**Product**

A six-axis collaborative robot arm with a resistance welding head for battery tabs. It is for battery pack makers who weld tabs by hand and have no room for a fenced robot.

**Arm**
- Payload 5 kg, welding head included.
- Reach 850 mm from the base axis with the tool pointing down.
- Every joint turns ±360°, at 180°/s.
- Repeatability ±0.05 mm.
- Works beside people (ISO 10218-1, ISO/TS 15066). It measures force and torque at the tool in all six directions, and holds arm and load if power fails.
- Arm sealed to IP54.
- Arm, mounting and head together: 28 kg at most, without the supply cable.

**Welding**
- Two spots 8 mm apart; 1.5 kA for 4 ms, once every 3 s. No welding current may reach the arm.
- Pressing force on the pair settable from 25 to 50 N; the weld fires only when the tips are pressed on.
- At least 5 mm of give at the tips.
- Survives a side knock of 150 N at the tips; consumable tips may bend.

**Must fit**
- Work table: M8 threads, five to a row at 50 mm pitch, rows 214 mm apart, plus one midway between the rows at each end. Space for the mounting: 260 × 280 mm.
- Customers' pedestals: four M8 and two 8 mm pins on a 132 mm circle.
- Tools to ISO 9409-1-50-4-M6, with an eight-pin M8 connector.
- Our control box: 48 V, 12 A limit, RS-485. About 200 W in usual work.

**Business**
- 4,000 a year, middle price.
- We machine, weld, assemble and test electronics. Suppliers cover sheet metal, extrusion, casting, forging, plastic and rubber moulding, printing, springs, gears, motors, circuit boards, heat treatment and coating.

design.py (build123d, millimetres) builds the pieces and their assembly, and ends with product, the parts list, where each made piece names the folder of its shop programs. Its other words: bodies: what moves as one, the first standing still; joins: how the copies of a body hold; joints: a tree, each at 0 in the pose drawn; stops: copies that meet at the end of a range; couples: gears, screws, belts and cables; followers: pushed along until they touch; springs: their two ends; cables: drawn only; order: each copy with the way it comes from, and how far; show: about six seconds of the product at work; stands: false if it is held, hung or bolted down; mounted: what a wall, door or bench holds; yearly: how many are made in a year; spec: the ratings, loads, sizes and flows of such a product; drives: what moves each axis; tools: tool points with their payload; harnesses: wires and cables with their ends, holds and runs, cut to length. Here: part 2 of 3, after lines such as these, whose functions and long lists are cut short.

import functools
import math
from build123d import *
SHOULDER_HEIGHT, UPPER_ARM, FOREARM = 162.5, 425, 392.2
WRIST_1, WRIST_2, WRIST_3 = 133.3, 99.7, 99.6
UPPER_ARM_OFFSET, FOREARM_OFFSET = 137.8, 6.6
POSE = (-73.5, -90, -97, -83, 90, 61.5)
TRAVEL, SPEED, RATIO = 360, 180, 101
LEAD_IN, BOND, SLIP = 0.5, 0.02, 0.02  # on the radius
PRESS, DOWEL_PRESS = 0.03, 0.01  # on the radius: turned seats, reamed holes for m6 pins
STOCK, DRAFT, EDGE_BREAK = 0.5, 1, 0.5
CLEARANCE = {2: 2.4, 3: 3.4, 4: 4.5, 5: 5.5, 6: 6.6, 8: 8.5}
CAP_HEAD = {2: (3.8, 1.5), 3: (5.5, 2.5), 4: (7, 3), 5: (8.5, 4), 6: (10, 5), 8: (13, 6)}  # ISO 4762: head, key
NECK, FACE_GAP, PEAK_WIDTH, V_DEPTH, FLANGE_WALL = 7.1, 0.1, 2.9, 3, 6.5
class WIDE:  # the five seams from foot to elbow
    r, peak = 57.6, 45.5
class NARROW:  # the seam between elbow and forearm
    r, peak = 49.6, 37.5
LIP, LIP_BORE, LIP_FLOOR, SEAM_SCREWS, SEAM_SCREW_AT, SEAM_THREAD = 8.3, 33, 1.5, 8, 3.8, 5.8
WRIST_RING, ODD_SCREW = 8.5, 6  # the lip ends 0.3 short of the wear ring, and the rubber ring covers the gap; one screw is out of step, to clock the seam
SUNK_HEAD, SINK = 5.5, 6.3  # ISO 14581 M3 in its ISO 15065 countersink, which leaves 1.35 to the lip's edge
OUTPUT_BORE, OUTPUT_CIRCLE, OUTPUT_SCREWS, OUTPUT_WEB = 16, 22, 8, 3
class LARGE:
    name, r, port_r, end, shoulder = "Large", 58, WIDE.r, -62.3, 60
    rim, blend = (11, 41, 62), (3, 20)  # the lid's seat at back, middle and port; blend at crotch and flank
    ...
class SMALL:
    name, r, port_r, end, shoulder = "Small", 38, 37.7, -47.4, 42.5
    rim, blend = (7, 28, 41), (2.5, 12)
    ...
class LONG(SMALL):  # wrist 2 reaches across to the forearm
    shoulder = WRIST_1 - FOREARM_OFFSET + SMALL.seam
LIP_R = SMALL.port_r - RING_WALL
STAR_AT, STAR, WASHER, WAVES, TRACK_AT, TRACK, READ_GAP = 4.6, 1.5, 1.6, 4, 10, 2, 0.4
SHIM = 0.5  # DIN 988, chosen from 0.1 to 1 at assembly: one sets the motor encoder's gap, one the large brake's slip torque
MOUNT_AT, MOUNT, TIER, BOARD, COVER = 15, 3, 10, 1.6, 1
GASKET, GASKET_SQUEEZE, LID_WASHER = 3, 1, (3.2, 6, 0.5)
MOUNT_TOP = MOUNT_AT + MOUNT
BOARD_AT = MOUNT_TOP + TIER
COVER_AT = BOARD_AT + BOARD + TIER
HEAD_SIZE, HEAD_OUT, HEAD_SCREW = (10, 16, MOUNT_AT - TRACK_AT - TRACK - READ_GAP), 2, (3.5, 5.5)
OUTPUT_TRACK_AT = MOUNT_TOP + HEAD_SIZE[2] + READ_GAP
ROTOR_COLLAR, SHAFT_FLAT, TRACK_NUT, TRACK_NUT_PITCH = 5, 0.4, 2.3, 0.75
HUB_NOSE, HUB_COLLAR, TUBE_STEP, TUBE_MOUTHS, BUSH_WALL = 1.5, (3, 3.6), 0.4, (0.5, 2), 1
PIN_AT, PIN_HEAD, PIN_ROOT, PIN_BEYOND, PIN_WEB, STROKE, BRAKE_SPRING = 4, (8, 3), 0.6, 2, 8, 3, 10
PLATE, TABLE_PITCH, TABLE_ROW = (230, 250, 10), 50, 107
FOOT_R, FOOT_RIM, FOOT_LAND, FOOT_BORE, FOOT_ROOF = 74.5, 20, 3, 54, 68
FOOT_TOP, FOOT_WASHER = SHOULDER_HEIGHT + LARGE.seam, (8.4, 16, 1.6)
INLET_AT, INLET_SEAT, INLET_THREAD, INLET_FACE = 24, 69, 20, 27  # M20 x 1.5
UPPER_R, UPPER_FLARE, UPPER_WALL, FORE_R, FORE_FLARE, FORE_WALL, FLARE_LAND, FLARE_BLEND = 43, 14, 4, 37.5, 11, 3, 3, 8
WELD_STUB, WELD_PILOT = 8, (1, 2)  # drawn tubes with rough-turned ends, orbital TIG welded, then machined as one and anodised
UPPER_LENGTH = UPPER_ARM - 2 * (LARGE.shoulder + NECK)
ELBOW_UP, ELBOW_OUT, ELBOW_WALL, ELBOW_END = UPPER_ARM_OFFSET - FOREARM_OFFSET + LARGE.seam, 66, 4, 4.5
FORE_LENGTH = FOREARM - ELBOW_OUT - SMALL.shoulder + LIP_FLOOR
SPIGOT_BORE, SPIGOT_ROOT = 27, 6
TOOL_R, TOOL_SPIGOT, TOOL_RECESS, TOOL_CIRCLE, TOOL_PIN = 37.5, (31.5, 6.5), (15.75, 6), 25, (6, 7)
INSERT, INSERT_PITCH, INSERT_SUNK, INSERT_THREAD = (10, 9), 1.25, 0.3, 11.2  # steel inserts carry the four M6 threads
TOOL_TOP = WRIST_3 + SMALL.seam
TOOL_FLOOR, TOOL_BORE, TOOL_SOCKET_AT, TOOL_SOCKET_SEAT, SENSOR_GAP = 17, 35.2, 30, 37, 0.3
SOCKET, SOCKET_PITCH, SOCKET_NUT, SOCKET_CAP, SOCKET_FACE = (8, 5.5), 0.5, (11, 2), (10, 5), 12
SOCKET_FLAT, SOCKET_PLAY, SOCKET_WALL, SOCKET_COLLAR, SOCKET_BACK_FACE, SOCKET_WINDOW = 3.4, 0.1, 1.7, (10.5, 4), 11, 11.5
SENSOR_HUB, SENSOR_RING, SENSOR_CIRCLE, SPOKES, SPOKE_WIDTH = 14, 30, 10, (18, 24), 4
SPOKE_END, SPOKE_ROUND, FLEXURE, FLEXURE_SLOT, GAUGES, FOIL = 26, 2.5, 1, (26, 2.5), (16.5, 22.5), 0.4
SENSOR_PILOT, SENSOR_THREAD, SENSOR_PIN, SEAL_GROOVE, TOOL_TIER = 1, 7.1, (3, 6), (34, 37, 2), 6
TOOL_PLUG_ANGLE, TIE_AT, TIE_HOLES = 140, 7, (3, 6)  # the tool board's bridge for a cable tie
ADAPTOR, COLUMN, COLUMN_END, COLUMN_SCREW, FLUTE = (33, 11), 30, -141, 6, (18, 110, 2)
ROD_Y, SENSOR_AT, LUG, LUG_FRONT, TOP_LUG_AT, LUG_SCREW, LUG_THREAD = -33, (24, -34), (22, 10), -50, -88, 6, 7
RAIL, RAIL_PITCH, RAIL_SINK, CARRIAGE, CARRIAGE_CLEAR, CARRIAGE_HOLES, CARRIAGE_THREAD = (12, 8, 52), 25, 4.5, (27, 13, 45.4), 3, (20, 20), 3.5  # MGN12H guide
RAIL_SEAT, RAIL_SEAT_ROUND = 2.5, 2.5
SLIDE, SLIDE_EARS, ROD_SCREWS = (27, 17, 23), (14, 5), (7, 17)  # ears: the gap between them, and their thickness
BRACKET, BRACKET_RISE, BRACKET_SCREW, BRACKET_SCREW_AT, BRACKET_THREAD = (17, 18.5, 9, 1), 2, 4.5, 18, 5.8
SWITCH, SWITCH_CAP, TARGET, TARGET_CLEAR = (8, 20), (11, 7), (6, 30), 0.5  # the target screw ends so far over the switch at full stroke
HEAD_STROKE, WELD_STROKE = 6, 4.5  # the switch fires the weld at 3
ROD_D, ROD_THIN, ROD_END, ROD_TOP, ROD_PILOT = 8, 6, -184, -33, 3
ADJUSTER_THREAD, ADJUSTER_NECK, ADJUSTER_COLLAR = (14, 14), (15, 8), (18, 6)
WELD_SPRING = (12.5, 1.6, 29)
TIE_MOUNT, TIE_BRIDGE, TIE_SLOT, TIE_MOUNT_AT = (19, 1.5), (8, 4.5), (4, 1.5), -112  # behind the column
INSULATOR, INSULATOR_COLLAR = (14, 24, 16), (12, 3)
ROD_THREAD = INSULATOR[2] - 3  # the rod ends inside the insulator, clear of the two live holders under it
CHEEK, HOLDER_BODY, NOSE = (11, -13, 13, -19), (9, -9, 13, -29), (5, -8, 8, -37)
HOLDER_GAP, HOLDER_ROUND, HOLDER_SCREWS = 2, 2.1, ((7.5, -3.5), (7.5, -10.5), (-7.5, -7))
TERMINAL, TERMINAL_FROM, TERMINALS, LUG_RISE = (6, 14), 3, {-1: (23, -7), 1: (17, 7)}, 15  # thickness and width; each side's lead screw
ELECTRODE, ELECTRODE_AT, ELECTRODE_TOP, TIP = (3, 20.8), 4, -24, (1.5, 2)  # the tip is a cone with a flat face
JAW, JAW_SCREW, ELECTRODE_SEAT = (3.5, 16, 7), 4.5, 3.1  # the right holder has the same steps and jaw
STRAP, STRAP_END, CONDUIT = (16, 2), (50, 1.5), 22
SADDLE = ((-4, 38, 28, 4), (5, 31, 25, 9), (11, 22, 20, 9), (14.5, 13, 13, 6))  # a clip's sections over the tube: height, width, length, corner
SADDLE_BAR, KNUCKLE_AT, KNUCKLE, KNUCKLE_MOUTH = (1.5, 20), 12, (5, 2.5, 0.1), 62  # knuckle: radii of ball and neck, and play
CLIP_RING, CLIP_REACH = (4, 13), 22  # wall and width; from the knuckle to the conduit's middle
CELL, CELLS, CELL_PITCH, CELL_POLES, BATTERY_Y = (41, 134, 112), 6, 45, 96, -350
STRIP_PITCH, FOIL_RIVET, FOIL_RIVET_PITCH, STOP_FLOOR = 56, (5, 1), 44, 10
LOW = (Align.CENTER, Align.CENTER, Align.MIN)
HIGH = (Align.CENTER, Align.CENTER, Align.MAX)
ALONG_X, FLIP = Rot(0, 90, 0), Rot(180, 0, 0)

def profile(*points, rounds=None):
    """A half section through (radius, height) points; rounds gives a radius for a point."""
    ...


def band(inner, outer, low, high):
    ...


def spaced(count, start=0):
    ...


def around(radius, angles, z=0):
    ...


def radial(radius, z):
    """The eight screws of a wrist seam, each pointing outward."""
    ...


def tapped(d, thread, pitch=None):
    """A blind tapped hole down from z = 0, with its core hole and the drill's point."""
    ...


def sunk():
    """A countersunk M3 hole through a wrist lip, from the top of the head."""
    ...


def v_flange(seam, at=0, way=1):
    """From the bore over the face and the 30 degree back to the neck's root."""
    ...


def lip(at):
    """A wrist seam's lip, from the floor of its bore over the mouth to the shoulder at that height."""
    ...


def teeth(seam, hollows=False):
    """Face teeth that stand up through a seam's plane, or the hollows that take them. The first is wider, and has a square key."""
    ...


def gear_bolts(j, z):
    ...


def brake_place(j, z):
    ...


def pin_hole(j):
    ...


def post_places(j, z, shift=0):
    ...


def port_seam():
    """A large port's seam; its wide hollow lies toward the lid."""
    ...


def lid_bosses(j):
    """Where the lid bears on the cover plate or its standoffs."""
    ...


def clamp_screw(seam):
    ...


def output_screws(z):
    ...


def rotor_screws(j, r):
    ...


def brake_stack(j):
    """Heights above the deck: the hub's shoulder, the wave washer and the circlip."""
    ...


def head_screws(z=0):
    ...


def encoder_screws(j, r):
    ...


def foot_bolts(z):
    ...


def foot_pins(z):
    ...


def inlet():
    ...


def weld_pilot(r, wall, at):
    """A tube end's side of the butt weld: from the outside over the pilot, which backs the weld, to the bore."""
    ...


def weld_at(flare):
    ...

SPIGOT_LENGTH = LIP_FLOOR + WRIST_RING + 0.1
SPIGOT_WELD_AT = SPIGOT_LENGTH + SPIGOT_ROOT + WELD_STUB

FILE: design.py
FORE_SPAN = (FORE_R, FORE_WALL, weld_at(FORE_FLARE), FORE_LENGTH - SPIGOT_WELD_AT)


def make_tube(r, wall, start, end):
    with BuildPart() as tube:
        revolve(band(r - wall, r, start, end))
        with Locations((0, 0, start), (0, 0, end)):
            Cylinder(r - wall + WELD_PILOT[0], 2 * WELD_PILOT[1], mode=Mode.SUBTRACT)
    return tube.part


def tube_flare_section(seam, r, wall, flare):
    """The V flange, the outside from its shoulder to the pilot's tip, and the inside back to the face."""
    flange, root = v_flange(seam, way=-1), NECK + FLARE_LAND + flare
    *outside, mouth = (seam.r, NECK), (seam.r, NECK + FLARE_LAND), (r, root), *weld_pilot(r, wall, weld_at(flare))
    return flange, outside, [mouth, (mouth[0], root - 5), *([(flange[0][0], root - 5)] if flange[0][0] < mouth[0] else [])]


def make_tube_flare(seam, *sizes):
    flange, outside, inside = tube_flare_section(seam, *sizes)
    with BuildPart() as flare:
        revolve(profile(*flange, *outside, *inside, rounds={outside[2]: FLARE_BLEND}))
        add(FLIP * teeth(seam))
    return flare.part


def spigot_section():
    """Outside, then inside, each from the wrist to the tube."""
    r, root = LIP_BORE - SLIP, SPIGOT_LENGTH + SPIGOT_ROOT
    *pilot, mouth = weld_pilot(FORE_R, FORE_WALL, SPIGOT_WELD_AT)
    return [(r - LEAD_IN, 0), (r, LEAD_IN), (r, SPIGOT_LENGTH), (FORE_R, SPIGOT_LENGTH), *pilot], [(SPIGOT_BORE, 0), (SPIGOT_BORE, root), (mouth[0], root), mouth]


def make_forearm_spigot():
    outside, inside = spigot_section()
    with BuildPart() as spigot:
        revolve(profile(*outside, *reversed(inside)))
        with Locations(*radial(LIP_BORE, LIP_FLOOR + SEAM_SCREW_AT)):
            Hole(1.5, 8)
    return spigot.part


def elbow_seams():
    return Pos(0, 0, ELBOW_UP), Location(Plane((ELBOW_OUT, 0, 0), x_dir=(0, 0, 1), z_dir=(1, 0, 0)))


@functools.cache
def elbow_body(wall=0, steps=8):
    """Round sections that fan through a quarter turn, from the wide shoulder to the narrow one."""
    up, out = ELBOW_UP - NECK, ELBOW_OUT - NECK
    with BuildPart() as body:
        for k in range(steps + 1):
            sin, cos = math.sin(math.pi / 2 * k / steps), math.cos(math.pi / 2 * k / steps)
            back = Vector(out - (out + WIDE.r) * cos, 0, up - (up + NARROW.r) * sin)
            crook = Vector(out - (out - WIDE.r) * cos, 0, up - (up - NARROW.r) * sin)
            across = crook - back
            with BuildSketch(Plane((back + crook) / 2, x_dir=across, z_dir=across.cross(Vector(0, 1, 0)))):
                Circle(across.length / 2 - wall)
        loft()
    return body.part


@functools.cache
def elbow_room(past=1):
    """The cored inside, running past both seams."""
    with BuildPart() as room:
        add(elbow_body(ELBOW_WALL))
        for place in elbow_seams():
            split(bisect_by=Plane(place).offset(-NECK - ELBOW_END), keep=Keep.BOTTOM)
        for seam, place in zip((WIDE, NARROW), elbow_seams()):
            with Locations(place * Pos(0, 0, past)):
                Cylinder(seam.peak - FLANGE_WALL, past + NECK + ELBOW_END + 1, align=HIGH)
    return room.part


def make_elbow():
    with BuildPart() as elbow:
        add(elbow_body())
        for seam, place in zip((WIDE, NARROW), elbow_seams()):
            revolve(place * profile((0, -FACE_GAP), *v_flange(seam)[1:], (0, -NECK)), Axis(place))
        add(elbow_room(), mode=Mode.SUBTRACT)
        for seam, place in zip((WIDE, NARROW), elbow_seams()):
            add(place * FLIP * teeth(seam, hollows=True), mode=Mode.SUBTRACT)
    return elbow.part


# ======== Tool flange and force sensor
def tool_bolts(z):
    return around(TOOL_CIRCLE, spaced(4, 45), z)


def sensor_screws(z):
    return around(SENSOR_CIRCLE, spaced(4, 45), z)


def sensor_pins(z):
    """The hub's pilot centres the flange, and one pin clocks it."""
    return around(SENSOR_CIRCLE, [0], z)


def tool_standoffs(z):
    return around(SENSOR_CIRCLE, spaced(2, 90), z)


def tool_socket():
    return Pos(TOOL_SOCKET_SEAT, 0, TOOL_SOCKET_AT) * ALONG_X


def socket_outline(play=0):
    """The tool socket's barrel, with the flat that keeps it from turning."""
    with BuildSketch() as outline:
        Circle(SOCKET[0] / 2 + play)
        split(bisect_by=Plane.YZ.offset(SOCKET_FLAT + play), keep=Keep.BOTTOM)
        if play:
            fillet(outline.vertices(), 1.6)
    return outline.sketch


def tool_flange_section():
    """Outside and recess from the face, and the inside from the wrist."""
    (spigot, step), (recess, deep), top, pilot = TOOL_SPIGOT, TOOL_RECESS, TOOL_TOP - SENSOR_GAP, SENSOR_HUB + SLIP
    return ([(spigot - 1, 0), (spigot, 1), (spigot, step), (TOOL_R - 2, step), (TOOL_R, step + 2), (TOOL_R, top)],
            [(recess + 1, 0), (recess, 1), (recess, deep), (0, deep)],
            [(TOOL_BORE + LEAD_IN, top), (TOOL_BORE, top - 1), (TOOL_BORE, TOOL_FLOOR), (pilot, TOOL_FLOOR), (pilot, TOOL_FLOOR - SENSOR_PILOT), (0, TOOL_FLOOR - SENSOR_PILOT)])


def make_tool_flange():
    outside, recess, inside = tool_flange_section()
    with BuildPart() as flange:
        revolve(profile(*reversed(recess), *outside, *inside))
        with Locations(*[place * FLIP for place in tool_bolts(0)]):
            add(tapped(INSERT[0], INSERT_THREAD, INSERT_PITCH), mode=Mode.SUBTRACT)
        with Locations((TOOL_CIRCLE, 0, 0)):
            Hole(TOOL_PIN[0] / 2, TOOL_PIN[1])
        with Locations(*sensor_screws(TOOL_FLOOR - SENSOR_PILOT)):
            add(tapped(4, SENSOR_THREAD), mode=Mode.SUBTRACT)
        with Locations(*sensor_pins(TOOL_FLOOR - SENSOR_PILOT)):
            Hole(SENSOR_PIN[0] / 2 + SLIP, SENSOR_PIN[1])
        with Locations(tool_socket()):
            Cylinder(SOCKET_FACE / 2, 2, align=LOW, mode=Mode.SUBTRACT)
            with Locations((0, 0, -SOCKET_WALL)):  # flat seat of the socket's collar and seal
                Cylinder(SOCKET_BACK_FACE / 2, 2, align=HIGH, mode=Mode.SUBTRACT)
        extrude(tool_socket() * socket_outline(SOCKET_PLAY), 3, both=True, mode=Mode.SUBTRACT)
    return flange.part


def make_thread_insert():
    r, length = INSERT[0] / 2, INSERT[1]
    with BuildPart() as insert:
        revolve(profile((3, -length), (r, -length), (r, 0), (r - 1, 0), (3, -1)))
    return insert.part


def sensor_body_section():
    """Outside from the hub to the lip, and inside from the lip's mouth down."""
    r, low, mouth = TOOL_BORE - SENSOR_GAP, TOOL_FLOOR - SENSOR_PILOT, lip(TOOL_TOP)
    return ([(SENSOR_HUB - LEAD_IN, low), (SENSOR_HUB, low + LEAD_IN), (SENSOR_HUB, SPOKES[0]), (r - LEAD_IN, SPOKES[0]), (r, SPOKES[0] + LEAD_IN), (r, TOOL_TOP), mouth[4], mouth[3]],
            [*mouth[2::-1], (SENSOR_RING, TOOL_TOP - LIP_FLOOR), (SENSOR_RING, SPOKES[1]), (0, SPOKES[1])])


def sensor_windows():
    with BuildSketch() as windows:
        Circle(SENSOR_RING - 1)
        Rectangle(2 * SPOKE_END, 2 * SPOKE_END, rotation=45, mode=Mode.INTERSECT)
        Circle(SENSOR_HUB + 0.5, mode=Mode.SUBTRACT)
        for angle in (45, 135):
            Rectangle(2 * SENSOR_RING, SPOKE_WIDTH, rotation=angle, mode=Mode.SUBTRACT)
        fillet([v for v in windows.vertices() if abs(v.Y) > 0.01], SPOKE_ROUND)
    return windows.sketch


def make_sensor_body():
    """Four gauged spokes carry the tool flange on the middle hub. Each ends in a thin flexure, which gives along the spoke,
    so that a side force bends the two spokes across it: 2.3 microstrain a newton on their flanks"""
    outside, inside = sensor_body_section()
    root, at, width = SEAL_GROOVE
    with BuildPart() as body:
        revolve(profile((0, outside[0][1]), *outside, *inside))
        revolve(band(root, TOOL_BORE, at, at + width), mode=Mode.SUBTRACT)
        extrude(sensor_windows(), SPOKES[1], mode=Mode.SUBTRACT)
        with BuildSketch():
            with PolarLocations(SPOKE_END + FLEXURE + FLEXURE_SLOT[1] / 2, 4, start_angle=45):
                SlotOverall(*FLEXURE_SLOT, rotation=90)
        extrude(amount=SPOKES[1] + 0.5, mode=Mode.SUBTRACT)
        with Locations(*sensor_screws(0)):
            Hole(CLEARANCE[4] / 2)
        with Locations(*sensor_pins(0)):
            Hole(SENSOR_PIN[0] / 2 - DOWEL_PRESS)
        with Locations(*tool_standoffs(0)):
            Hole(1.5)  # M3
        with Locations(*radial(LIP_R, TOOL_TOP + SEAM_SCREW_AT)):
            add(sunk(), mode=Mode.SUBTRACT)
        with Locations(tool_socket()):
            Hole(SOCKET_WINDOW / 2, 10)
    return body.part


def make_gauge_foil():
    """Folded over each spoke: the gauges on top read Fz, Mx and My, those on the flanks Fx, Fy and Mz."""
    (start, end), height = GAUGES, SPOKES[1] - SPOKES[0]
    with BuildPart() as foil:
        revolve(band(SENSOR_HUB - 0.3, start + 0.5, 0, FOIL))
        with Locations(*around((start + end) / 2, spaced(4, 45))):
            with Locations((0, 0, FOIL)):
                Box(end - start, SPOKE_WIDTH + 2 * FOIL, height, align=HIGH)
            Box(end - start, SPOKE_WIDTH, height, align=HIGH, mode=Mode.SUBTRACT)
        with Locations((1 - SENSOR_HUB, 0, 0)):  # solder terminal
            Box(2, 11, 2.6, align=LOW)
    return foil.part


def make_tool_board():
    with BuildPart() as board:
        with BuildSketch():
            Circle(SENSOR_RING - 1)
            with Locations(*around(SENSOR_RING, spaced(2))):  # ways for the leads of tool socket and gauges
                RectangleRounded(14, 12, 2, mode=Mode.SUBTRACT)
            with Locations(*tool_standoffs(0)):
                Circle(1.6, mode=Mode.SUBTRACT)
            with Locations(*around(TIE_AT, [TOOL_PLUG_ANGLE])), GridLocations(0, TIE_HOLES[1], 1, 2):
                Circle(TIE_HOLES[0] / 2, mode=Mode.SUBTRACT)
        extrude(amount=BOARD)
    return board.part


def make_sensor_seal():
    with BuildPart() as seal:
        Torus(SEAL_GROOVE[0] + 0.75, 0.75)
    return seal.part


def make_tool_socket():
    """Goes in from inside, with its plug already on its leads."""
    with BuildPart() as socket:
        with Locations((0, 0, -SOCKET_WALL)):
            Cylinder(SOCKET_COLLAR[0] / 2, SOCKET_COLLAR[1], align=HIGH)
        extrude(Pos(0, 0, -SOCKET_WALL) * socket_outline(), SOCKET_WALL + SOCKET[1])
    return socket.part


def make_socket_nut():
    across, height = SOCKET_NUT
    with BuildPart() as nut:
        revolve(band(SOCKET[0] / 2, across / 2, 0, height))
        Box(across, across - 1, height, align=LOW, mode=Mode.INTERSECT)
    return nut.part


def make_socket_cap():
    with BuildPart() as cap:
        Cylinder(SOCKET_CAP[0] / 2, SOCKET_CAP[1], align=LOW)
        fillet(cap.edges().sort_by(Axis.Z)[-1], 1.5)
        Cylinder(SOCKET[0] / 2, SOCKET_CAP[1] - 1, align=LOW, mode=Mode.SUBTRACT)
    return cap.part


def make_base_socket():
    with BuildPart() as socket:
        Cylinder(INLET_THREAD / 2, 12, align=HIGH)
        with BuildSketch():
            RegularPolygon(11.5, 6, major_radius=False)
        extrude(amount=7)
        revolve(band(8, 10.5, 7, 22))
    return socket.part


# ======== Welding head
def column_screws(z):
    return [Pos(side * COLUMN_SCREW, 0, z) for side in (-1, 1)]


def front(x, y, z):
    return Pos(x, y, z) * Rot(90, 0, 0)


def back(x, y, z):
    return Pos(x, y, z) * Rot(-90, 0, 0)


def carriage_screws(y):
    across, along = CARRIAGE_HOLES
    return [front(x * across / 2, y, CARRIAGE_AT + z * along / 2) for z in (-1, 1) for x in (-1, 1)]


def rail_screws(y):
    return [front(0, y, (RAIL[2] + side * RAIL_PITCH) / 2) for side in (-1, 1)]


def rod_screws(y):
    return [front(0, y, z) for z in ROD_SCREWS]


def bracket_screws(x):
    return [Pos(x, SLIDE_BACK - SLIDE[1] / 2 + side * BRACKET_SCREW, BRACKET_SCREW_AT) * ALONG_X for side in (-1, 1)]


def lock_screws(side, ahead):
    """The two screws that lock the adjuster, so far from its axis."""
    return [Pos(-side, ROD_Y, LUG[1] / 2) * Rot(0, -90, 0), front(0, ROD_Y - ahead, LUG[1] / 2)]


ADAPTOR_SEAT, ADAPTOR_SPIGOT, ADAPTOR_PIN = -4.5, 3, 45  # seats of the screws, spigot's height, angle of the pin
RAIL_Y, CARRIAGE_AT = RAIL_SEAT - COLUMN / 2, (RAIL[2] - HEAD_STROKE) / 2
SLIDE_BACK, SLIDE_TOP = RAIL_Y - CARRIAGE[1], TOP_LUG_AT - COLUMN_END - HEAD_STROKE
BRACKET_PLACE = Pos(SLIDE[0] / 2, SLIDE_BACK - SLIDE[1] / 2, SLIDE[2]) * Rot(0, 0, 90)


def adaptor_section():
    """From the spigot down over the rim."""
    (r, thickness), spigot = ADAPTOR, TOOL_RECESS[0] - SLIP
    return [(spigot - LEAD_IN, ADAPTOR_SPIGOT), (spigot, ADAPTOR_SPIGOT - LEAD_IN), (spigot, 0),
            (r - EDGE_BREAK, 0), (r, -EDGE_BREAK), (r, EDGE_BREAK - thickness), (r - EDGE_BREAK, -thickness)]


def make_head_adaptor():
    with BuildPart() as adaptor:  # mates with ISO 9409-1-50-4-M6
        revolve(profile((0, ADAPTOR_SPIGOT), *adaptor_section(), (0, -ADAPTOR[1])))
        with Locations(*around(TOOL_CIRCLE, spaced(4), ADAPTOR_SEAT)):
            Cylinder(5.5, 10, align=HIGH, mode=Mode.SUBTRACT)
            Hole(CLEARANCE[6] / 2)
        with Locations(*column_screws(ADAPTOR_SEAT)):
            Cylinder(4.75, 10, align=LOW, mode=Mode.SUBTRACT)
            Hole(CLEARANCE[5] / 2)
        with Locations(*around(TOOL_CIRCLE, [ADAPTOR_PIN])):
            Hole(TOOL_PIN[0] / 2 - DOWEL_PRESS)
    return adaptor.part


def rail_seat():
    """In the column's front, and open at its lower end."""
    with BuildSketch(front(0, RAIL_Y, COLUMN_END + RAIL[2] / 2)) as seat:
        RectangleRounded(RAIL[0] + 0.1, RAIL[2] + 2 * RAIL_SEAT_ROUND, RAIL_SEAT_ROUND - 0.1)
    return seat.sketch


def make_head_column():
    width, length, depth = FLUTE
    with BuildPart() as column:
        with Locations((0, 0, COLUMN_END)):
            Box(COLUMN, COLUMN, -ADAPTOR[1] - COLUMN_END, align=LOW)
        with BuildSketch(Plane.YZ.offset(COLUMN / 2), Plane.YZ.offset(-COLUMN / 2)):
            with Locations((0, (COLUMN_END - ADAPTOR[1]) / 2)):
                SlotOverall(length, width, rotation=90)
        extrude(amount=depth, both=True, mode=Mode.SUBTRACT)
        with Locations(*column_screws(-ADAPTOR[1]), *[place * FLIP for place in column_screws(COLUMN_END)]):
            add(tapped(5, 12), mode=Mode.SUBTRACT)
        extrude(rail_seat(), RAIL_SEAT, mode=Mode.SUBTRACT)
        with Locations((0, 0, COLUMN_END)), Locations(*rail_screws(RAIL_Y)):
            add(tapped(3, 6), mode=Mode.SUBTRACT)
        with Locations(*[front(side * LUG_SCREW, 0, TOP_LUG_AT + LUG[1] / 2) for side in (-1, 1)]):
            Hole(CLEARANCE[4] / 2)
    return column.part


def lug_outline(start, ear=False):
    with BuildSketch() as outline:
        with Locations((0, (start + LUG_FRONT) / 2)):
            Rectangle(LUG[0], start - LUG_FRONT)
        fillet(outline.vertices().group_by(Axis.Y)[0], 2)
        if ear:  # for the stroke switch's target screw
            with Locations((SENSOR_AT[0] / 2, SENSOR_AT[1])):
                SlotCenterToCenter(SENSOR_AT[0], 14)
            fillet([v for v in outline.vertices() if abs(v.X - LUG[0] / 2) < 0.01 and abs(v.Y - SENSOR_AT[1]) < 8], 3.5)
    return outline.sketch


def make_top_lug():
    with BuildPart() as lug:
        extrude(lug_outline(-COLUMN / 2, ear=True), LUG[1])
        with Locations((0, ROD_Y)):
            Hole(ADJUSTER_THREAD[0] / 2)  # M14 x 1
        with Locations(SENSOR_AT):
            Hole(TARGET[0] / 2)  # M6
        with Locations(*[back(side * LUG_SCREW, -COLUMN / 2, LUG[1] / 2) for side in (-1, 1)]):
            add(tapped(4, LUG_THREAD), mode=Mode.SUBTRACT)
        with Locations(*lock_screws(LUG[0] / 2, ROD_Y - LUG_FRONT)):
            Hole(2, 12)
    return lug.part


def make_bottom_lug():
    """The slide block rests on it."""
    with BuildPart() as lug:
        extrude(lug_outline(COLUMN / 2), LUG[1])
        with Locations((0, ROD_Y)):
            Hole(CLEARANCE[ROD_D] / 2)
        with Locations(*column_screws(0)):
            Hole(CLEARANCE[5] / 2)
    return lug.part


def make_guide_rail():
    with BuildPart() as rail:
        with Locations((0, RAIL_Y - RAIL[1] / 2, 0)):
            Box(*RAIL, align=LOW)
        with Locations(*rail_screws(RAIL_Y - RAIL[1])):
            CounterBoreHole(1.75, 3, RAIL_SINK)
    return rail.part


def make_guide_carriage():
    width, height, length = CARRIAGE
    with BuildPart() as carriage:
        with Locations((0, SLIDE_BACK + (height - CARRIAGE_CLEAR) / 2, CARRIAGE_AT)):
            Box(width, height - CARRIAGE_CLEAR, length)
        with Locations((0, RAIL_Y - RAIL[1] / 2, 0)):
            Box(RAIL[0] + 0.06, RAIL[1] + 0.06, RAIL[2], align=LOW, mode=Mode.SUBTRACT)
        with Locations(*carriage_screws(SLIDE_BACK)):
            Hole(1.5, CARRIAGE_THREAD)
    return carriage.part


def make_slide_block():
    """Two ears run up the carriage beside the spring, and end the stroke against the top lug."""
    gap, ear = SLIDE_EARS
    with BuildPart() as block:
        with Locations((0, SLIDE_BACK - ear / 2, 0)):
            Box(SLIDE[0], ear, SLIDE_TOP, align=LOW)
            Box(gap, ear, SLIDE_TOP, align=LOW, mode=Mode.SUBTRACT)
        with Locations((0, SLIDE_BACK - SLIDE[1] / 2, 0)):
            Box(*SLIDE, align=LOW)
        with Locations((0, ROD_Y)):
            Hole(ROD_D / 2)
        with Locations(*carriage_screws(SLIDE_BACK)):
            Hole(CLEARANCE[3] / 2)
        with Locations(*rod_screws(SLIDE_BACK - SLIDE[1])):
            Hole(2, 9)
        with Locations(*bracket_screws(SLIDE[0] / 2)):
            add(tapped(3, BRACKET_THREAD), mode=Mode.SUBTRACT)
    return block.part


def make_sensor_bracket():
    """Carries the stroke switch on the slide block."""
    (width, reach, drop, sheet), rise = BRACKET, BRACKET_RISE
    with BuildPart() as bracket:
        with BuildSketch(Plane.YZ) as section:
            Polygon((0, -drop), (0, rise + sheet), (-reach, rise + sheet), (-reach, rise), (-sheet, rise), (-sheet, -drop), align=None)
            fillet(section.vertices().sort_by_distance((0, rise + sheet, 0))[0], 2 * sheet)
            fillet(section.vertices().sort_by_distance((-sheet, rise, 0))[0], sheet)
        extrude(amount=width / 2, both=True)
        with Locations(*[BRACKET_PLACE.inverse() * place for place in bracket_screws(SLIDE[0] / 2)]):
            Hole(CLEARANCE[3] / 2)
        with Locations((0, SLIDE[0] / 2 - SENSOR_AT[0])):
            Hole(CLEARANCE[SWITCH[0]] / 2)
    return bracket.part


SPRING_FOOT = COLUMN_END + SLIDE[2]
ADJUSTER_AT, SWITCH_AT = SPRING_FOOT + WELD_SPRING[2], SPRING_FOOT + BRACKET_RISE
TARGET_AT = SWITCH_AT + SWITCH[1] + HEAD_STROKE + TARGET_CLEAR + TARGET[1]


def push_rod_section():
    """From the top down: M6, the stem, then the rod at full size from the spring's pilot through the slide block to its M8."""
    r, thin, step, low = ROD_D / 2 - SLIP, ROD_THIN / 2 - SLIP, SPRING_FOOT + ROD_PILOT, ROD_END - ROD_THREAD
    return [(thin - 0.7, ROD_TOP), (thin, ROD_TOP - 0.7), (thin, step + r - thin), (r, step), (r, low + 0.8), (r - 0.8, low)]


def make_push_rod():
    outside = push_rod_section()
    with BuildPart() as rod:
        revolve(profile((0, ROD_TOP), *outside, (0, outside[-1][1])))
    return rod.part


def adjuster_section():
    (thread, length), (neck, rise), (collar, high) = ADJUSTER_THREAD, ADJUSTER_NECK, ADJUSTER_COLLAR
    return [(thread / 2 - 0.6, 0), (thread / 2, 0.6), (thread / 2, length), (neck / 2, length), (neck / 2, length + rise),
            (collar / 2, length + rise), (collar / 2, length + rise + high)]


def make_adjuster():
    outside, bore = adjuster_section(), CLEARANCE[ROD_THIN] / 2
    with BuildPart() as adjuster:
        revolve(profile((bore, 0), *outside, (bore, outside[-1][1])))
        revolve(band(ADJUSTER_THREAD[0] / 2 - 0.7, ADJUSTER_NECK[0], ADJUSTER_THREAD[1] - 2, ADJUSTER_THREAD[1]), mode=Mode.SUBTRACT)
    return adjuster.part


def sideways(x, y, z):
    """On a side face of the head, looking away from the rod."""
    return Pos(x, y, z) * Rot(0, math.copysign(90, x), 0)


def holder_screws(x):
    return [sideways(x, y, z) for y, z in HOLDER_SCREWS]


def jaw_screws(x):
    return [sideways(x, side * JAW_SCREW, NOSE[3] + JAW[2] / 2) for side in (-1, 1)]


TERMINAL_FACE, JAW_AT = INSULATOR[0] / 2 + TERMINAL[0], ELECTRODE_AT + ELECTRODE[0] / 2
ELECTRODE_SEAT_AT = ELECTRODE_AT + (ELECTRODE_SEAT - ELECTRODE[0]) / 2


def make_insulator():
    with BuildPart() as block:
        Box(*INSULATOR, align=HIGH)
        Cylinder(INSULATOR_COLLAR[0] / 2, INSULATOR_COLLAR[1], align=LOW)
        Hole(ROD_D / 2)  # M8, locked on the rod with adhesive
        with Locations(*holder_screws(INSULATOR[0] / 2)):
            Hole(1.5)  # M3; the screws of the two holders end 2 apart
    return block.part


def holder_outline(side):
    """Seen along x. The left holder's terminal reaches back, and the right one's stands up."""
    (_, front_y, back_y, cheek), (_, waist, _, body), (_, chin, heel, end) = CHEEK, HOLDER_BODY, NOSE
    (y, z), half = TERMINALS[side], TERMINAL[1] / 2
    terminal = [(back_y, z - half), (y + half, z - half), (y + half, 0)] if z < 0 else [(back_y, back_y - y - half), (y + half, 0), (y + half, z + half), (y - half, z + half), (y - half, 0)]
    with BuildSketch(Plane.YZ) as outline:
        Polygon((front_y, 0), (front_y, cheek + waist - front_y), (waist, cheek), (waist, body + 3), (chin, body), (chin, end),
                (heel, end), (heel, body), (back_y, body + back_y - heel), *terminal, align=None)
        fillet(outline.vertices(), HOLDER_ROUND)
    return outline.sketch


def make_electrode_holder(side):
    """A block that steps in from its terminal over cheek and body to the nose, where a jaw clamps the electrode. The insulator bears on its ledge."""
    span, ledge = 100, -INSULATOR[2]
    with BuildPart() as holder:
        extrude(Pos(HOLDER_GAP / 2, 0, 0) * holder_outline(side), TERMINAL_FACE - HOLDER_GAP / 2, dir=(1, 0, 0))
        with Locations((0, 0, ledge)):
            Box(INSULATOR[0], span, span, align=LOW, mode=Mode.SUBTRACT)
        with Locations((CHEEK[0], TERMINAL_FROM, 0)):
            Box(span, span, span, align=(Align.MIN, Align.MAX, Align.CENTER), mode=Mode.SUBTRACT)
        with Locations((CHEEK[0], 0, -TERMINAL[1]), (HOLDER_BODY[0], 0, CHEEK[3]), (NOSE[0], 0, HOLDER_BODY[3])):
            Box(span, span, span, align=(Align.MIN, Align.CENTER, Align.MAX), mode=Mode.SUBTRACT)
        with Locations((ELECTRODE_SEAT_AT, 0, NOSE[3])):
            Hole(ELECTRODE_SEAT / 2, ELECTRODE_TOP - NOSE[3])
        with Locations(*holder_screws(TERMINAL_FACE)):
            Hole(CLEARANCE[3] / 2)
        with Locations(*jaw_screws(NOSE[0])):
            Hole(1.5)  # M3
        with Locations(sideways(TERMINAL_FACE, *TERMINALS[side])):
            Hole(2.5)  # M5
        if side < 0:
            mirror(about=Plane.YZ, mode=Mode.REPLACE)
    return holder.part


def jaw_outline():
    with BuildSketch(Plane.YZ.offset(JAW_AT)) as outline:
        with Locations((0, NOSE[3] + JAW[2] / 2)):
            RectangleRounded(*JAW[1:], HOLDER_ROUND)
    return outline.sketch


def make_electrode_jaw():
    """Bears on the electrode, half a millimetre clear of the nose."""
    with BuildPart() as jaw:
        extrude(jaw_outline(), JAW[0])
        with Locations(*jaw_screws(JAW_AT)):
            Hole(CLEARANCE[3] / 2)
    return jaw.part


def electrode_section():
    """From the tip up."""
    (d, length), (face, cone) = ELECTRODE, TIP
    return [(face / 2, -length), (d / 2, cone - length), (d / 2, 0)]


def make_electrode():
    with BuildPart() as electrode:
        revolve(profile((0, -ELECTRODE[1]), *electrode_section(), (0, 0)))
    return electrode.part


def make_cable_lug():
    with BuildPart() as lug:
        with BuildSketch():
            with Locations((3, 0)):
                SlotCenterToCenter(6, 10)
            Circle(CLEARANCE[5] / 2, mode=Mode.SUBTRACT)
        extrude(amount=2)
        with Locations(Pos(9, 0, 4.2) * ALONG_X):
            Cylinder(4, 18, align=LOW)
    return lug.part

def make_stroke_sensor():
    """Looks up; its lead leaves the cap sideways."""
    with BuildPart() as sensor:
        Cylinder(SWITCH_CAP[0] / 2, SWITCH_CAP[1], align=HIGH)
        fillet(sensor.edges().sort_by(Axis.Z)[0], 1)
        Cylinder(SWITCH[0] / 2, SWITCH[1], align=LOW)
    return sensor.part


def make_tie_mount():
    with BuildPart() as mount:
        for side, height in (TIE_MOUNT, TIE_BRIDGE):
            Box(side, side, height, align=LOW)
        with Locations((0, 0, TIE_MOUNT[1])):
            Box(TIE_SLOT[0], TIE_MOUNT[0], TIE_SLOT[1], align=LOW, mode=Mode.SUBTRACT)
    return mount.part


def strap_loop(r, clipped, grow=0):
    """What a strap closes round: the tube, and the bar of a clip's saddle."""
    x, y = r + SADDLE_BAR[0], SADDLE_BAR[1] / 2
    leaves = math.atan2(y, x) + math.acos(r / math.hypot(x, y))
    u, v = r * math.cos(leaves), r * math.sin(leaves)
    with BuildSketch() as loop:
        if clipped:
            with BuildLine():
                Polyline((u, -v), (x, -y), (x, y), (u, v))
                ThreePointArc((u, v), (-r, 0), (u, -v))
            make_face()
        else:
            Circle(r)
        if grow:
            offset(amount=grow)
    return loop.sketch


def make_strap(r, angle, clipped=True):
    (width, thickness), (length, lap) = STRAP, STRAP_END
    with BuildPart() as strap:
        with BuildSketch(Plane.YZ.rotated((0, 0, angle))):  # the rounded end that laps over
            SlotOverall(length, width - 1)
        extrude(amount=2 * r)
        revolve(band(r + thickness / 2, r + thickness + lap, -width, width), mode=Mode.INTERSECT)
        extrude(strap_loop(r, clipped, thickness), width / 2, both=True)
        extrude(strap_loop(r, clipped), width / 2, both=True, mode=Mode.SUBTRACT)
    return strap.part


def make_conduit_clip(r):
    """The saddle: four horns on the tube, a slot over the bar for the strap, and the socket of the ring's ball."""
    (width, thickness), (ball, _, play) = STRAP, KNUCKLE
    with BuildPart() as slot:
        extrude(strap_loop(r, True, thickness + 0.3), width / 2 + 0.5, both=True)
        with GridLocations(0, SADDLE_BAR[1] + r + 4, 1, 2):
            Box(4 * r, r, width + 1)
        extrude(strap_loop(r, True), width, both=True, mode=Mode.SUBTRACT)
    with BuildPart() as saddle:
        for height, *sizes in SADDLE:
            with BuildSketch(Plane.YZ.offset(r + height)):
                RectangleRounded(*sizes)
        loft()
        Cylinder(r, 4 * width, rotation=(0, 0, 180), mode=Mode.SUBTRACT)
        add(slot.part, mode=Mode.SUBTRACT)
        with Locations(Pos(r + KNUCKLE_AT, 0, 0) * ALONG_X):
            Sphere(ball + play, mode=Mode.SUBTRACT)
            Cone(0, ball * math.tan(math.radians(KNUCKLE_MOUTH)), ball, align=LOW, mode=Mode.SUBTRACT)
    return saddle.part


def make_clip_ring():
    """Tilts and swivels with the conduit, on a ball at the origin."""
    (wall, width), (ball, neck, _), bore = CLIP_RING, KNUCKLE, CONDUIT / 2 + 0.5
    with BuildPart() as ring:
        with Locations((CLIP_REACH, 0, 0)):
            Cylinder(bore + wall, width)
            Hole(bore)
        fillet(ring.edges().filter_by(GeomType.CIRCLE), 1.5)
        with Locations(ALONG_X):
            Cylinder(neck, CLIP_REACH - bore - wall / 2, align=LOW)
            Sphere(ball)
    return ring.part


# ======== The work: six prismatic cells in their frame
def make_battery_cell():
    with BuildPart() as cell:
        Box(*CELL, align=LOW)
        with BuildSketch(Plane.XY.offset(CELL[2])):
            with GridLocations(0, CELL_POLES, 1, 2):
                RectangleRounded(34, 26, 3)
            Ellipse(9, 14)
        extrude(amount=6)
    return cell.part


def cells():
    return [Pos((k + 0.5) * CELL_PITCH, 0, 4) for k in range(CELLS)]


def stop_screws():
    length = CELLS * CELL_PITCH
    return [Pos(length / 2, 0, STOP_FLOOR) * place for place in GridLocations(length + 34, CELL[1] - 11, 2, 2).local_locations]


def foil_rivets():
    """One through each strip over every cell, and two through the end plate."""
    return ([cell * Pos(0, side * STRIP_PITCH / 2, CELL[2] + 4.5) for cell in cells() for side in (-1, 1)]
            + [Pos(-3.5, side * FOIL_RIVET_PITCH / 2, CELL[2] - 12) * Rot(0, -90, 0) for side in (-1, 1)])


def make_battery_rivet():
    with BuildPart() as head:
        Cylinder(FOIL_RIVET[0] / 2, FOIL_RIVET[1], align=LOW)
        fillet(head.edges().sort_by(Axis.Z)[-1], 0.8)
    return head.part


def make_battery_frame():
    length, width = CELLS * CELL_PITCH, CELL[1] - 1
    with BuildPart() as frame:
        with Locations((length / 2, 0, 0)):
            Box(length + 6, width, CELL[2] + 8, align=LOW)
            with GridLocations(length + 24, width - 10, 2, 2):
                Box(26, 26, 40, align=LOW)
        chamfer([edge for k in (0, -1) for edge in frame.edges().filter_by(Axis.Y).group_by(Axis.X)[k] if edge.center().Z > 1], 16)
        with Locations(*stop_screws()):
            Box(18, 16, 30, align=LOW, mode=Mode.SUBTRACT)
            Hole(CLEARANCE[6] / 2)
        with Locations((length / 2, 0, STOP_FLOOR)):
            with GridLocations(length, 32, 2, 3):  # windows in the ends
                Box(8, 26, 72, align=LOW, mode=Mode.SUBTRACT)
        with Locations(*cells()):
            add(make_battery_cell(), mode=Mode.SUBTRACT)
    return frame.part


def make_battery_foil():
    """The sensing circuit: two strips along the top, folded down to a plate on the end."""
    with BuildPart() as foil:
        with Locations((-3.5, 0, CELL[2] + 8)):
            with GridLocations(0, STRIP_PITCH, 1, 2):
                Box(CELLS * CELL_PITCH, 10, 0.5, align=(Align.MIN, Align.CENTER, Align.MIN))
                Box(0.5, 10, 10, align=(Align.MIN, Align.CENTER, Align.MAX))
        with BuildSketch(Plane.YZ.offset(-3.5)):
            with Locations((0, CELL[2] - 12)):
                RectangleRounded(100, 26, 2)
        extrude(amount=0.5)
    return foil.part


# ======== Standard parts
def make_screw(d, length, kind="ISO4762"):
    head, key = CAP_HEAD[d]
    with BuildPart() as screw:
        revolve(profile((0, -length), (0.38 * d, -length), (d / 2, 0.12 * d - length), (d / 2, 0), (0, 0)))
        if kind == "ISO14581":  # its T10 socket is drawn as a hexagon
            top, key = 0, 2.4
            revolve(profile((0, 0), (SUNK_HEAD / 2, 0), (SUNK_HEAD / 2, (SUNK_HEAD - SINK) / 2), (0, -SINK / 2)))
        elif kind == "ISO4026":
            top, key = 0, d / 2
        elif kind == "ISO7045":
            top, key = 2.4, 2
            revolve(profile((0, 0), (2.8, 0), (2.8, top), (0, top), rounds={(2.8, top): 1.3}))
        else:
            top = d
            revolve(profile((0, 0), (head / 2, 0), (head / 2, 0.9 * d), (0.45 * head, d), (0, d)))
        with BuildSketch(Plane.XY.offset(top)):
            RegularPolygon(key / 2, 6, major_radius=False)
        extrude(amount=-0.5 * d, mode=Mode.SUBTRACT)
    return screw.part


def make_standoff(length):
    with BuildPart() as standoff:
        with BuildSketch():
            RegularPolygon(2.5, 6, major_radius=False, rotation=30)
        extrude(amount=length)
        Cylinder(1.5, 6, align=HIGH)
        with Locations((0, 0, length)):
            Hole(1.5, min(length - 1, 9))
    return standoff.part


def make_dowel(d, length):
    with BuildPart() as dowel:
        Cylinder(d / 2, length, align=LOW)
        chamfer(dowel.edges().filter_by(GeomType.CIRCLE), 0.1 * d)
    return dowel.part


def make_washer(bore, outside, thickness):
    with BuildPart() as washer:
        revolve(band(bore / 2, outside / 2, 0, thickness))
    return washer.part


def make_nut(d, across, height, collar=0):
    with BuildPart() as nut:
        with BuildSketch():
            RegularPolygon(across / 2, 6, major_radius=False)
            Circle(d / 2, mode=Mode.SUBTRACT)
        extrude(amount=height)
        if collar:
            revolve(profile((d / 2, height), (0.47 * across, height), (0.4 * across, height + collar), (d / 2, height + collar)))
    return nut.part


# ======== Where the copies stand, what they move with, and how they go together
PLACES, BODIES, JOINS, JOINTS = {}, {"base": []}, [], []
DRIVES, COUPLES, FOLLOWERS, STOPS, SPRINGS, ORDER, HARNESSES = [], [], [], [], [], [], []
LINKS = ("base", "shoulder", "upper arm", "forearm", "wrist 1", "wrist 2", "flange")
UP, DOWN, FRONT, BACK, OUT = (0, 0, 1), (0, 0, -1), (0, -1, 0), (0, 1, 0), (1, 0, 0)


def put(piece, body, *places):
    """Places copies of a piece on a body, and gives their names."""
    there = PLACES.setdefault(piece, [])
    names = [f"{piece}-{len(there) + k + 1}" for k in range(len(places))]
    there.extend(places)
    BODIES.setdefault(body, []).extend(names)
    return names


def placed(piece, shape):
    return [place * shape for place in PLACES[piece]]


def point(frame, *xyz):
    return [round(v, 4) for v in (frame * Pos(*xyz or (0, 0, 0))).position]


def way(frame, xyz=UP):
    return [round(v, 7) for v in (frame * Pos(*xyz)).position - frame.position]


def step(copies, frame, side=UP, travel=60):
    return {"put": copies, "from": way(frame, side), "travel": travel}


def group(name, first, *steps):
    return {"group": name, "steps": [{"put": first}, *steps]}


def join(one, other, how):
    JOINS.extend([a, b, how] for a in one for b in other)


def screw_name(d, length, kind="ISO4762"):
    return {"ISO4762": "Cap", "ISO14581": "Countersunk", "ISO7045": "Pan", "ISO4026": "Set"}[kind] + f" screw M{d}x{length}"


SCREWS, PLATED = {}, [(8, 30), (4, 8), (4, 12), (3, 12), (3, 10), (3, 20), (5, 8), (3, 8, "ISO7045")]


def screws(size, body, places):
    """Puts screws in, in one step for each direction. All but those of lids, electrodes and settings get threadlocker."""
    SCREWS[screw_name(*size)] = {"bought": f"{(*size, 'ISO4762')[2]} M{size[0]}x{size[1]}", **({"finish": "zinc steel"} if size in PLATED else {})}
    steps = {}
    for name, place in zip(put(screw_name(*size), body, *places), places):
        steps.setdefault(tuple(round(v, 3) for v in way(place)), step([], place, UP, size[1] + 40))["put"].append(name)
    return list(steps.values())


def within(frame, places):
    return [frame * place for place in places]


def turned(frame, angle):
    return frame * Rot(0, 0, angle)


def raised(frame, z):
    return frame * Pos(0, 0, z)


# The frame of each joint's housing, and of its output
FOOT = Pos(0, 0, PLATE[2])
OUT_1 = raised(FOOT, SHOULDER_HEIGHT)
CASE_1 = turned(OUT_1, POSE[0] - 90)
OUT_2 = CASE_1 * Location(Plane((UPPER_ARM_OFFSET, 0, 0), x_dir=UP, z_dir=OUT))
CASE_2 = turned(OUT_2, POSE[1] + 90)
CASE_3 = turned(CASE_2 * Pos(UPPER_ARM, 0, 0), 180)
OUT_3 = turned(CASE_3, POSE[2] + 180)
ELBOW = raised(OUT_3, FOREARM_OFFSET - UPPER_ARM_OFFSET)
CASE_4 = ELBOW * Pos(FOREARM, 0, 0) * Rot(0, 180, 0)
OUT_4 = turned(CASE_4, -POSE[3] - 90)
CASE_5 = OUT_4 * Location(Plane((0, 0, FOREARM_OFFSET - WRIST_1), x_dir=UP, z_dir=OUT))
OUT_5 = turned(CASE_5, 90 - POSE[4])
CASE_6 = OUT_5 * Location(Plane((0, 0, -WRIST_2), x_dir=UP, z_dir=FRONT))
OUT_6 = turned(CASE_6, -POSE[5])
TOOL = raised(OUT_6, -WRIST_3)
HEAD = turned(TOOL, -ADAPTOR_PIN)
UPPER_TUBE, FORE_TUBE = CASE_2 * port_seam(), ELBOW * elbow_seams()[1]
MODULES = {1: (LARGE, CASE_1, OUT_1), 2: (LARGE, CASE_2, OUT_2), 3: (LARGE, CASE_3, OUT_3),
           4: (SMALL, CASE_4, OUT_4), 5: (SMALL, CASE_5, OUT_5), 6: (SMALL, CASE_6, OUT_6)}
FLANGE_TURN = {4: 180, 5: 90, 6: 0}  # brings each output flange's odd screw to that of the next link


def sides(n):
    """The links of a joint's housing and of its output: the first two joints' outputs look toward the foot."""
    return (LINKS[n], LINKS[n - 1]) if n < 3 else (LINKS[n - 1], LINKS[n])


def copy_of(n, piece):
    return f"{MODULES[n][0].name} {piece}-{(n - 1) % 3 + 1}"


def build_module(n):
    """One joint, built aside from the gear up to the cover plate."""
    j, case, out = MODULES[n]
    (fixed, output), rotor, clutch, brake, latch, deck = sides(n), f"J{n} rotor", f"J{n} slip clutch", f"J{n} brake", f"J{n} brake pin", raised(case, j.deck)

    def own(piece, body, *places):
        return put(f"{j.name} {piece}", body, *places)

    housing = put("Wrist 2 housing", fixed, case) if n == 5 else own("housing", fixed, case)
    stator, wear = own("stator", fixed, case), own("wear ring", fixed, raised(case, j.end))
    hat, cam, ring = own("flexspline", fixed, case), own("wave generator", rotor, case), own("output ring", output, out)
    gear = (own("crossed roller bearing", fixed, case) + own("output seal", fixed, case) + own("gear end plate", fixed, case) + hat + cam + ring
            + own("bearing inner ring", rotor, *[raised(case, z) for z in j.bearings])
            + own("bearing outer ring", output, raised(out, j.bearings[0])) + own("bearing outer ring", fixed, raised(case, j.bearings[1])))
    tube, hub, magnets = own("wire tube", output, out), own("rotor hub", rotor, case), own("rotor", rotor, case)
    shoulder, washer_at, snap_at = (raised(deck, z) for z in brake_stack(j))
    washer, star, snap = own("wave washer", rotor, washer_at), own("star wheel", clutch, turned(raised(deck, STAR_AT), j.pin_angle)), own("snap ring", rotor, snap_at)
    below, above = [washer], [snap]
    if j.lining:  # the shim is chosen so that the joint slips at 180 to 240 Nm
        below = [own("brake shim", rotor, shoulder), washer, own("brake lining", rotor, raised(deck, STAR_AT - j.lining))]
        above = [own("brake lining", rotor, raised(deck, STAR_AT + STAR)), snap]
    shim = own("encoder shim", rotor, raised(deck, TRACK_AT - SHIM))  # chosen by a depth gauge from the pillars to the hub, for the gap within 0.05
    fast_track, nut = own("encoder ring", rotor, raised(deck, TRACK_AT)), own("encoder nut", rotor, raised(deck, TRACK_AT + TRACK))
    slow_track, slow_hub = (own(piece, output, raised(deck, OUTPUT_TRACK_AT)) for piece in ("encoder ring", "encoder hub"))
    plate, bush = own("mounting plate", fixed, raised(deck, MOUNT_AT)), own("bush", fixed, raised(deck, MOUNT_TOP))
    under, over = deck * around(j.track_r, j.heads, MOUNT_AT)[0] * FLIP, deck * around(j.track_r, j.heads, MOUNT_TOP)[1]
    pin_axis = deck * brake_place(j, 0)
    spring, solenoid = own("brake spring", fixed, raised(pin_axis, -pin_hole(j))), put("Solenoid", fixed, raised(pin_axis, MOUNT_TOP))
    pin, plunger = own("brake pin", latch, raised(pin_axis, PIN_AT)), put("Solenoid plunger", brake, raised(pin_axis, MOUNT_TOP))
    risers = [raised(case * boss, -riser) for boss, riser in zip(lid_bosses(j), j.risers) if riser]

    def tier(z):
        return step(put("Standoff 10", fixed, *within(deck, around(j.screw_r, j.screws, z))), case)

    ORDER.extend([
        group(f"J{n} rotor", hub, step(magnets, case)),
        group(f"J{n} gear", gear, step(tube, case, DOWN, 120), step([f"@J{n} rotor"], case, UP, 80),
              *screws((3, 4, "ISO4026"), rotor, within(case, rotor_screws(j, j.shaft_r - SHAFT_FLAT + 4)))),
        group(f"J{n} mount", plate, step(bush, case), step(put("Read head", fixed, under), case, DOWN), step(put("Read head", fixed, over), case),
              *screws((2, 5), fixed, [head * place for head in (under, over) for place in head_screws(HEAD_SIZE[2])]),
              step(solenoid + plunger, case)),
        group(f"J{n} encoder", slow_hub, step(slow_track, case, DOWN)),
        group(f"J{n}", housing, step(stator, case, DOWN, 90), step([f"@J{n} gear"], case, DOWN, 120),
              *screws((j.bolt, j.bolt_length), fixed, [case * place * FLIP for place in gear_bolts(j, j.gear_face)]), step(wear, case, DOWN),
              *([step(put("Output flange", output, turned(out, FLANGE_TURN[n])), out, DOWN),
                 *screws((3, 8), output, [out * place * FLIP for place in output_screws(j.output_face - OUTPUT_WEB)])] if j is SMALL else []),
              *[step(part, case, UP, 90) for part in (*below, star, *above, shim, fast_track, nut, spring, pin, [f"@J{n} mount"])],
              *screws((j.bolt, 2 * j.bolt + 2), fixed, within(deck, post_places(j, MOUNT_TOP))), step([f"@J{n} encoder"], case),
              *screws((2, 4, "ISO4026"), output, within(raised(deck, OUTPUT_TRACK_AT), encoder_screws(j, j.tube_r - TUBE_STEP + 4))),
              tier(MOUNT_TOP), step(own("drive board", fixed, raised(deck, BOARD_AT)), case),
              tier(BOARD_AT + BOARD), step(own("cover plate", fixed, raised(deck, COVER_AT)), case),
              step(put(f"Standoff {max(j.risers)}", fixed, *risers), case))])
    for one, other in ((stator, housing), (magnets, hub), (hub, cam), (slow_track, slow_hub), (tube, ring)):
        join(one, other, "glue")
    join(bush, plate, "press")
    join(snap, hub, "snap")

    JOINTS.extend([
        {"name": f"J{n}", "type": "hinge", "on": LINKS[n - 1], "moves": LINKS[n], "at": point(case, 0, 0, j.gear_face + 8), "axis": way(case, UP if j is LARGE else DOWN),
         "range": [-TRAVEL - POSE[n - 1], TRAVEL - POSE[n - 1]], "after": {brake: STROKE}},
        {"name": rotor, "type": "hinge", "on": fixed, "moves": rotor, "at": point(case, 0, 0, j.bearings[1]), "axis": way(case, UP if n == 3 else DOWN)},
        # The wave washer presses the star wheel toward the circlip, so that it slips only under overload
        {"name": clutch, "type": "hinge", "on": rotor, "moves": clutch, "at": point(deck, 0, 0, STAR_AT + STAR / 2), "axis": way(case),
         "holds_by": below[-1] + star, "after": {brake: STROKE}},
        *({"name": slide, "type": "slide", "on": fixed, "moves": slide, "at": point(pin_axis), "axis": way(case, DOWN), "range": [0, STROKE]} for slide in (brake, latch))])
    FOLLOWERS.append({"joint": latch, "between": pin + plunger, "toward": -1})
    COUPLES.append({"follows": rotor, "drive": f"J{n}", "ratio": RATIO, "between": cam + ring, "unit": True})
    DRIVES.append({"joint": f"J{n}", "by": stator + magnets, "rated": j.rated, "peak": j.peak, "speed": SPEED, "brake": True})
    STOPS.extend({"joint": brake, "at": at, "between": plunger + solenoid} for at in (0, STROKE))
    SPRINGS.append({"copy": spring[0], "from": [fixed, point(pin_axis, 0, 0, -pin_hole(j))], "to": [latch, point(pin_axis, 0, 0, PIN_AT - j.pin_shank)]})


FLAT_RINGS = []


def flat_ring(piece, body, frame):
    """A rubber band, stretched open and let into its seam."""
    FLAT_RINGS.append({"put": put(piece, body, frame), "in_place": "opened"})


def clamped_seam(seam, body, frame):
    size, halves = "Wide" if seam is WIDE else "Narrow", [frame, turned(frame, 180)]
    clamps = put(f"{size} clamp half", body, *halves)
    ORDER.extend([*(step([name], half, BACK, 80) for name, half in zip(clamps, halves)), *screws((5, 20), body, [half * clamp_screw(seam) for half in halves])])
    flat_ring(f"{size} flat ring", body, frame)


def screwed_seam(body, shoulder):
    ORDER.extend(screws((3, 8, "ISO14581"), body, within(shoulder, radial(LIP_R, SEAM_SCREW_AT))))
    flat_ring("Wrist flat ring", body, raised(shoulder, WRIST_RING / 2))


def build_tool_flange():
    body, floor, deck, port = "flange", TOOL_FLOOR - SENSOR_PILOT, SPOKES[1], TOOL * tool_socket()
    flange, sensor = put("Tool flange", body, TOOL), put("Sensor body", body, TOOL)
    foil, seal = put("Gauge foil", body, raised(TOOL, deck)), put("Sensor seal", body, raised(TOOL, SEAL_GROOVE[1] + SEAL_GROOVE[2] / 2))
    dowels = put("Dowel 3x10", body, *within(TOOL, sensor_pins(floor - 4)))
    join(foil, sensor, "glue")
    join(dowels, sensor, "press")
    ORDER.extend([
        group("sensor", sensor, step(foil, TOOL), step(dowels, TOOL, DOWN), {"put": seal, "in_place": "opened"}),
        group("tool", flange, step(put("Thread insert", body, *[TOOL * place * FLIP for place in tool_bolts(INSERT_SUNK)]), TOOL, DOWN),
              step(["@sensor"], TOOL), *screws((4, 14), body, within(TOOL, sensor_screws(deck))),
              step(put("Tool socket", body, port), port, DOWN, 14), step(put("Socket nut", body, port), port), step(put("Socket cap", body, raised(port, SOCKET_NUT[1])), port),
              step(put("Standoff 6", body, *within(TOOL, tool_standoffs(deck))), TOOL), step(put("Tool board", body, raised(TOOL, deck + TOOL_TIER)), TOOL),
              *screws((3, 6, "ISO7045"), body, within(TOOL, tool_standoffs(deck + TOOL_TIER + BOARD))))])


def weld_tubes():
    """The ends go on as plain rings, at any angle. Their faces, teeth and threads are cut after welding, the second end clocked by the first."""
    for name, body, frame, length, pieces in (("Upper tube", "upper arm", UPPER_TUBE, UPPER_LENGTH, ("Upper tube flare", "Upper tube flare")),
                                              ("Forearm tube", "forearm", FORE_TUBE, FORE_LENGTH, ("Forearm flare", "Forearm spigot"))):
        tube, places = put(name, body, frame), (frame, raised(frame, length) * FLIP)
        ends = [put(piece, body, place) for piece, place in zip(pieces, places)]
        join(tube, ends[0] + ends[1], "weld")
        ORDER.append(group(f"{body} weldment", tube, *(step(end, place, DOWN) for end, place in zip(ends, places))))


def build_arm():
    plate, dowels = put("Base plate", "base", Location()), put("Dowel 8x16", "base", *foot_pins(2))
    join(dowels, plate, "press")
    ORDER.extend([{"put": plate}, step(dowels, FOOT), step(put("Foot", "base", FOOT), FOOT), step(put("Base socket", "base", FOOT * inlet()), FOOT, BACK),
                  step(put("Washer M8", "base", *within(FOOT, foot_bolts(FOOT_RIM))), FOOT, UP, 90), *screws((8, 30), "base", within(FOOT, foot_bolts(FOOT_RIM + FOOT_WASHER[2])))])
    for part, seam, body, frame in ((["@J1"], WIDE, "base", raised(FOOT, FOOT_TOP)), (["@J2"], WIDE, "shoulder", CASE_1 * port_seam()),
                                    (["@upper arm weldment"], WIDE, "upper arm", UPPER_TUBE), (["@J3"], WIDE, "upper arm", raised(UPPER_TUBE, UPPER_LENGTH)),
                                    (put("Elbow", "forearm", ELBOW), WIDE, "forearm", raised(ELBOW, ELBOW_UP) * FLIP), (["@forearm weldment"], NARROW, "forearm", FORE_TUBE)):
        ORDER.append(step(part, frame))
        clamped_seam(seam, body, frame)
    for part, body, shoulder in (("@J4", "forearm", raised(CASE_4 * ALONG_X, SMALL.shoulder)), ("@J5", "wrist 1", raised(CASE_5 * ALONG_X, LONG.shoulder)),
                                 ("@J6", "wrist 2", raised(CASE_6 * ALONG_X, SMALL.shoulder)), ("@tool", "flange", raised(TOOL, TOOL_TOP))):
        ORDER.append(step([part], shoulder, DOWN))
        screwed_seam(body, shoulder)
    ORDER.extend(FLAT_RINGS)


def close_lids():
    for n, (j, case, _) in MODULES.items():
        grommet = put(f"{j.name} grommet", sides(n)[0], raised(case, j.deck + COVER_AT))
        join(grommet, [copy_of(n, "cover plate")], "snap")
        side = put(f"{j.name} port grommet", sides(n)[0], raised(case, j.deck + MOUNT_AT))
        join(side, [copy_of(n, "mounting plate")], "snap")
        ORDER.append(step(grommet + side, case))
    for n, (j, case, _) in MODULES.items():
        body, seats = sides(n)[0], [raised(case * boss, j.lid_floor) for boss in lid_bosses(j)]
        ORDER.extend([step(put(f"{j.name} lid gasket", body, case), case, UP, 80), step(put(f"{j.name} lid", body, case), case, UP, 80),
                      step(put("Sealing washer", body, *seats), case), *screws((3, j.lid_screw, "ISO7045"), body, [raised(seat, LID_WASHER[2]) for seat in seats])])


LEAD_LUGS = [HEAD * Location(Plane((side * INSULATOR[0] / 2, ROD_Y + y, ROD_END + z), x_dir=(0, 1, math.tan(math.radians(LUG_RISE))), z_dir=(-side, 0, 0)))
             for side, (y, z) in TERMINALS.items()]
HOLDERS = {-1: "Electrode holder", 1: "Right electrode holder"}
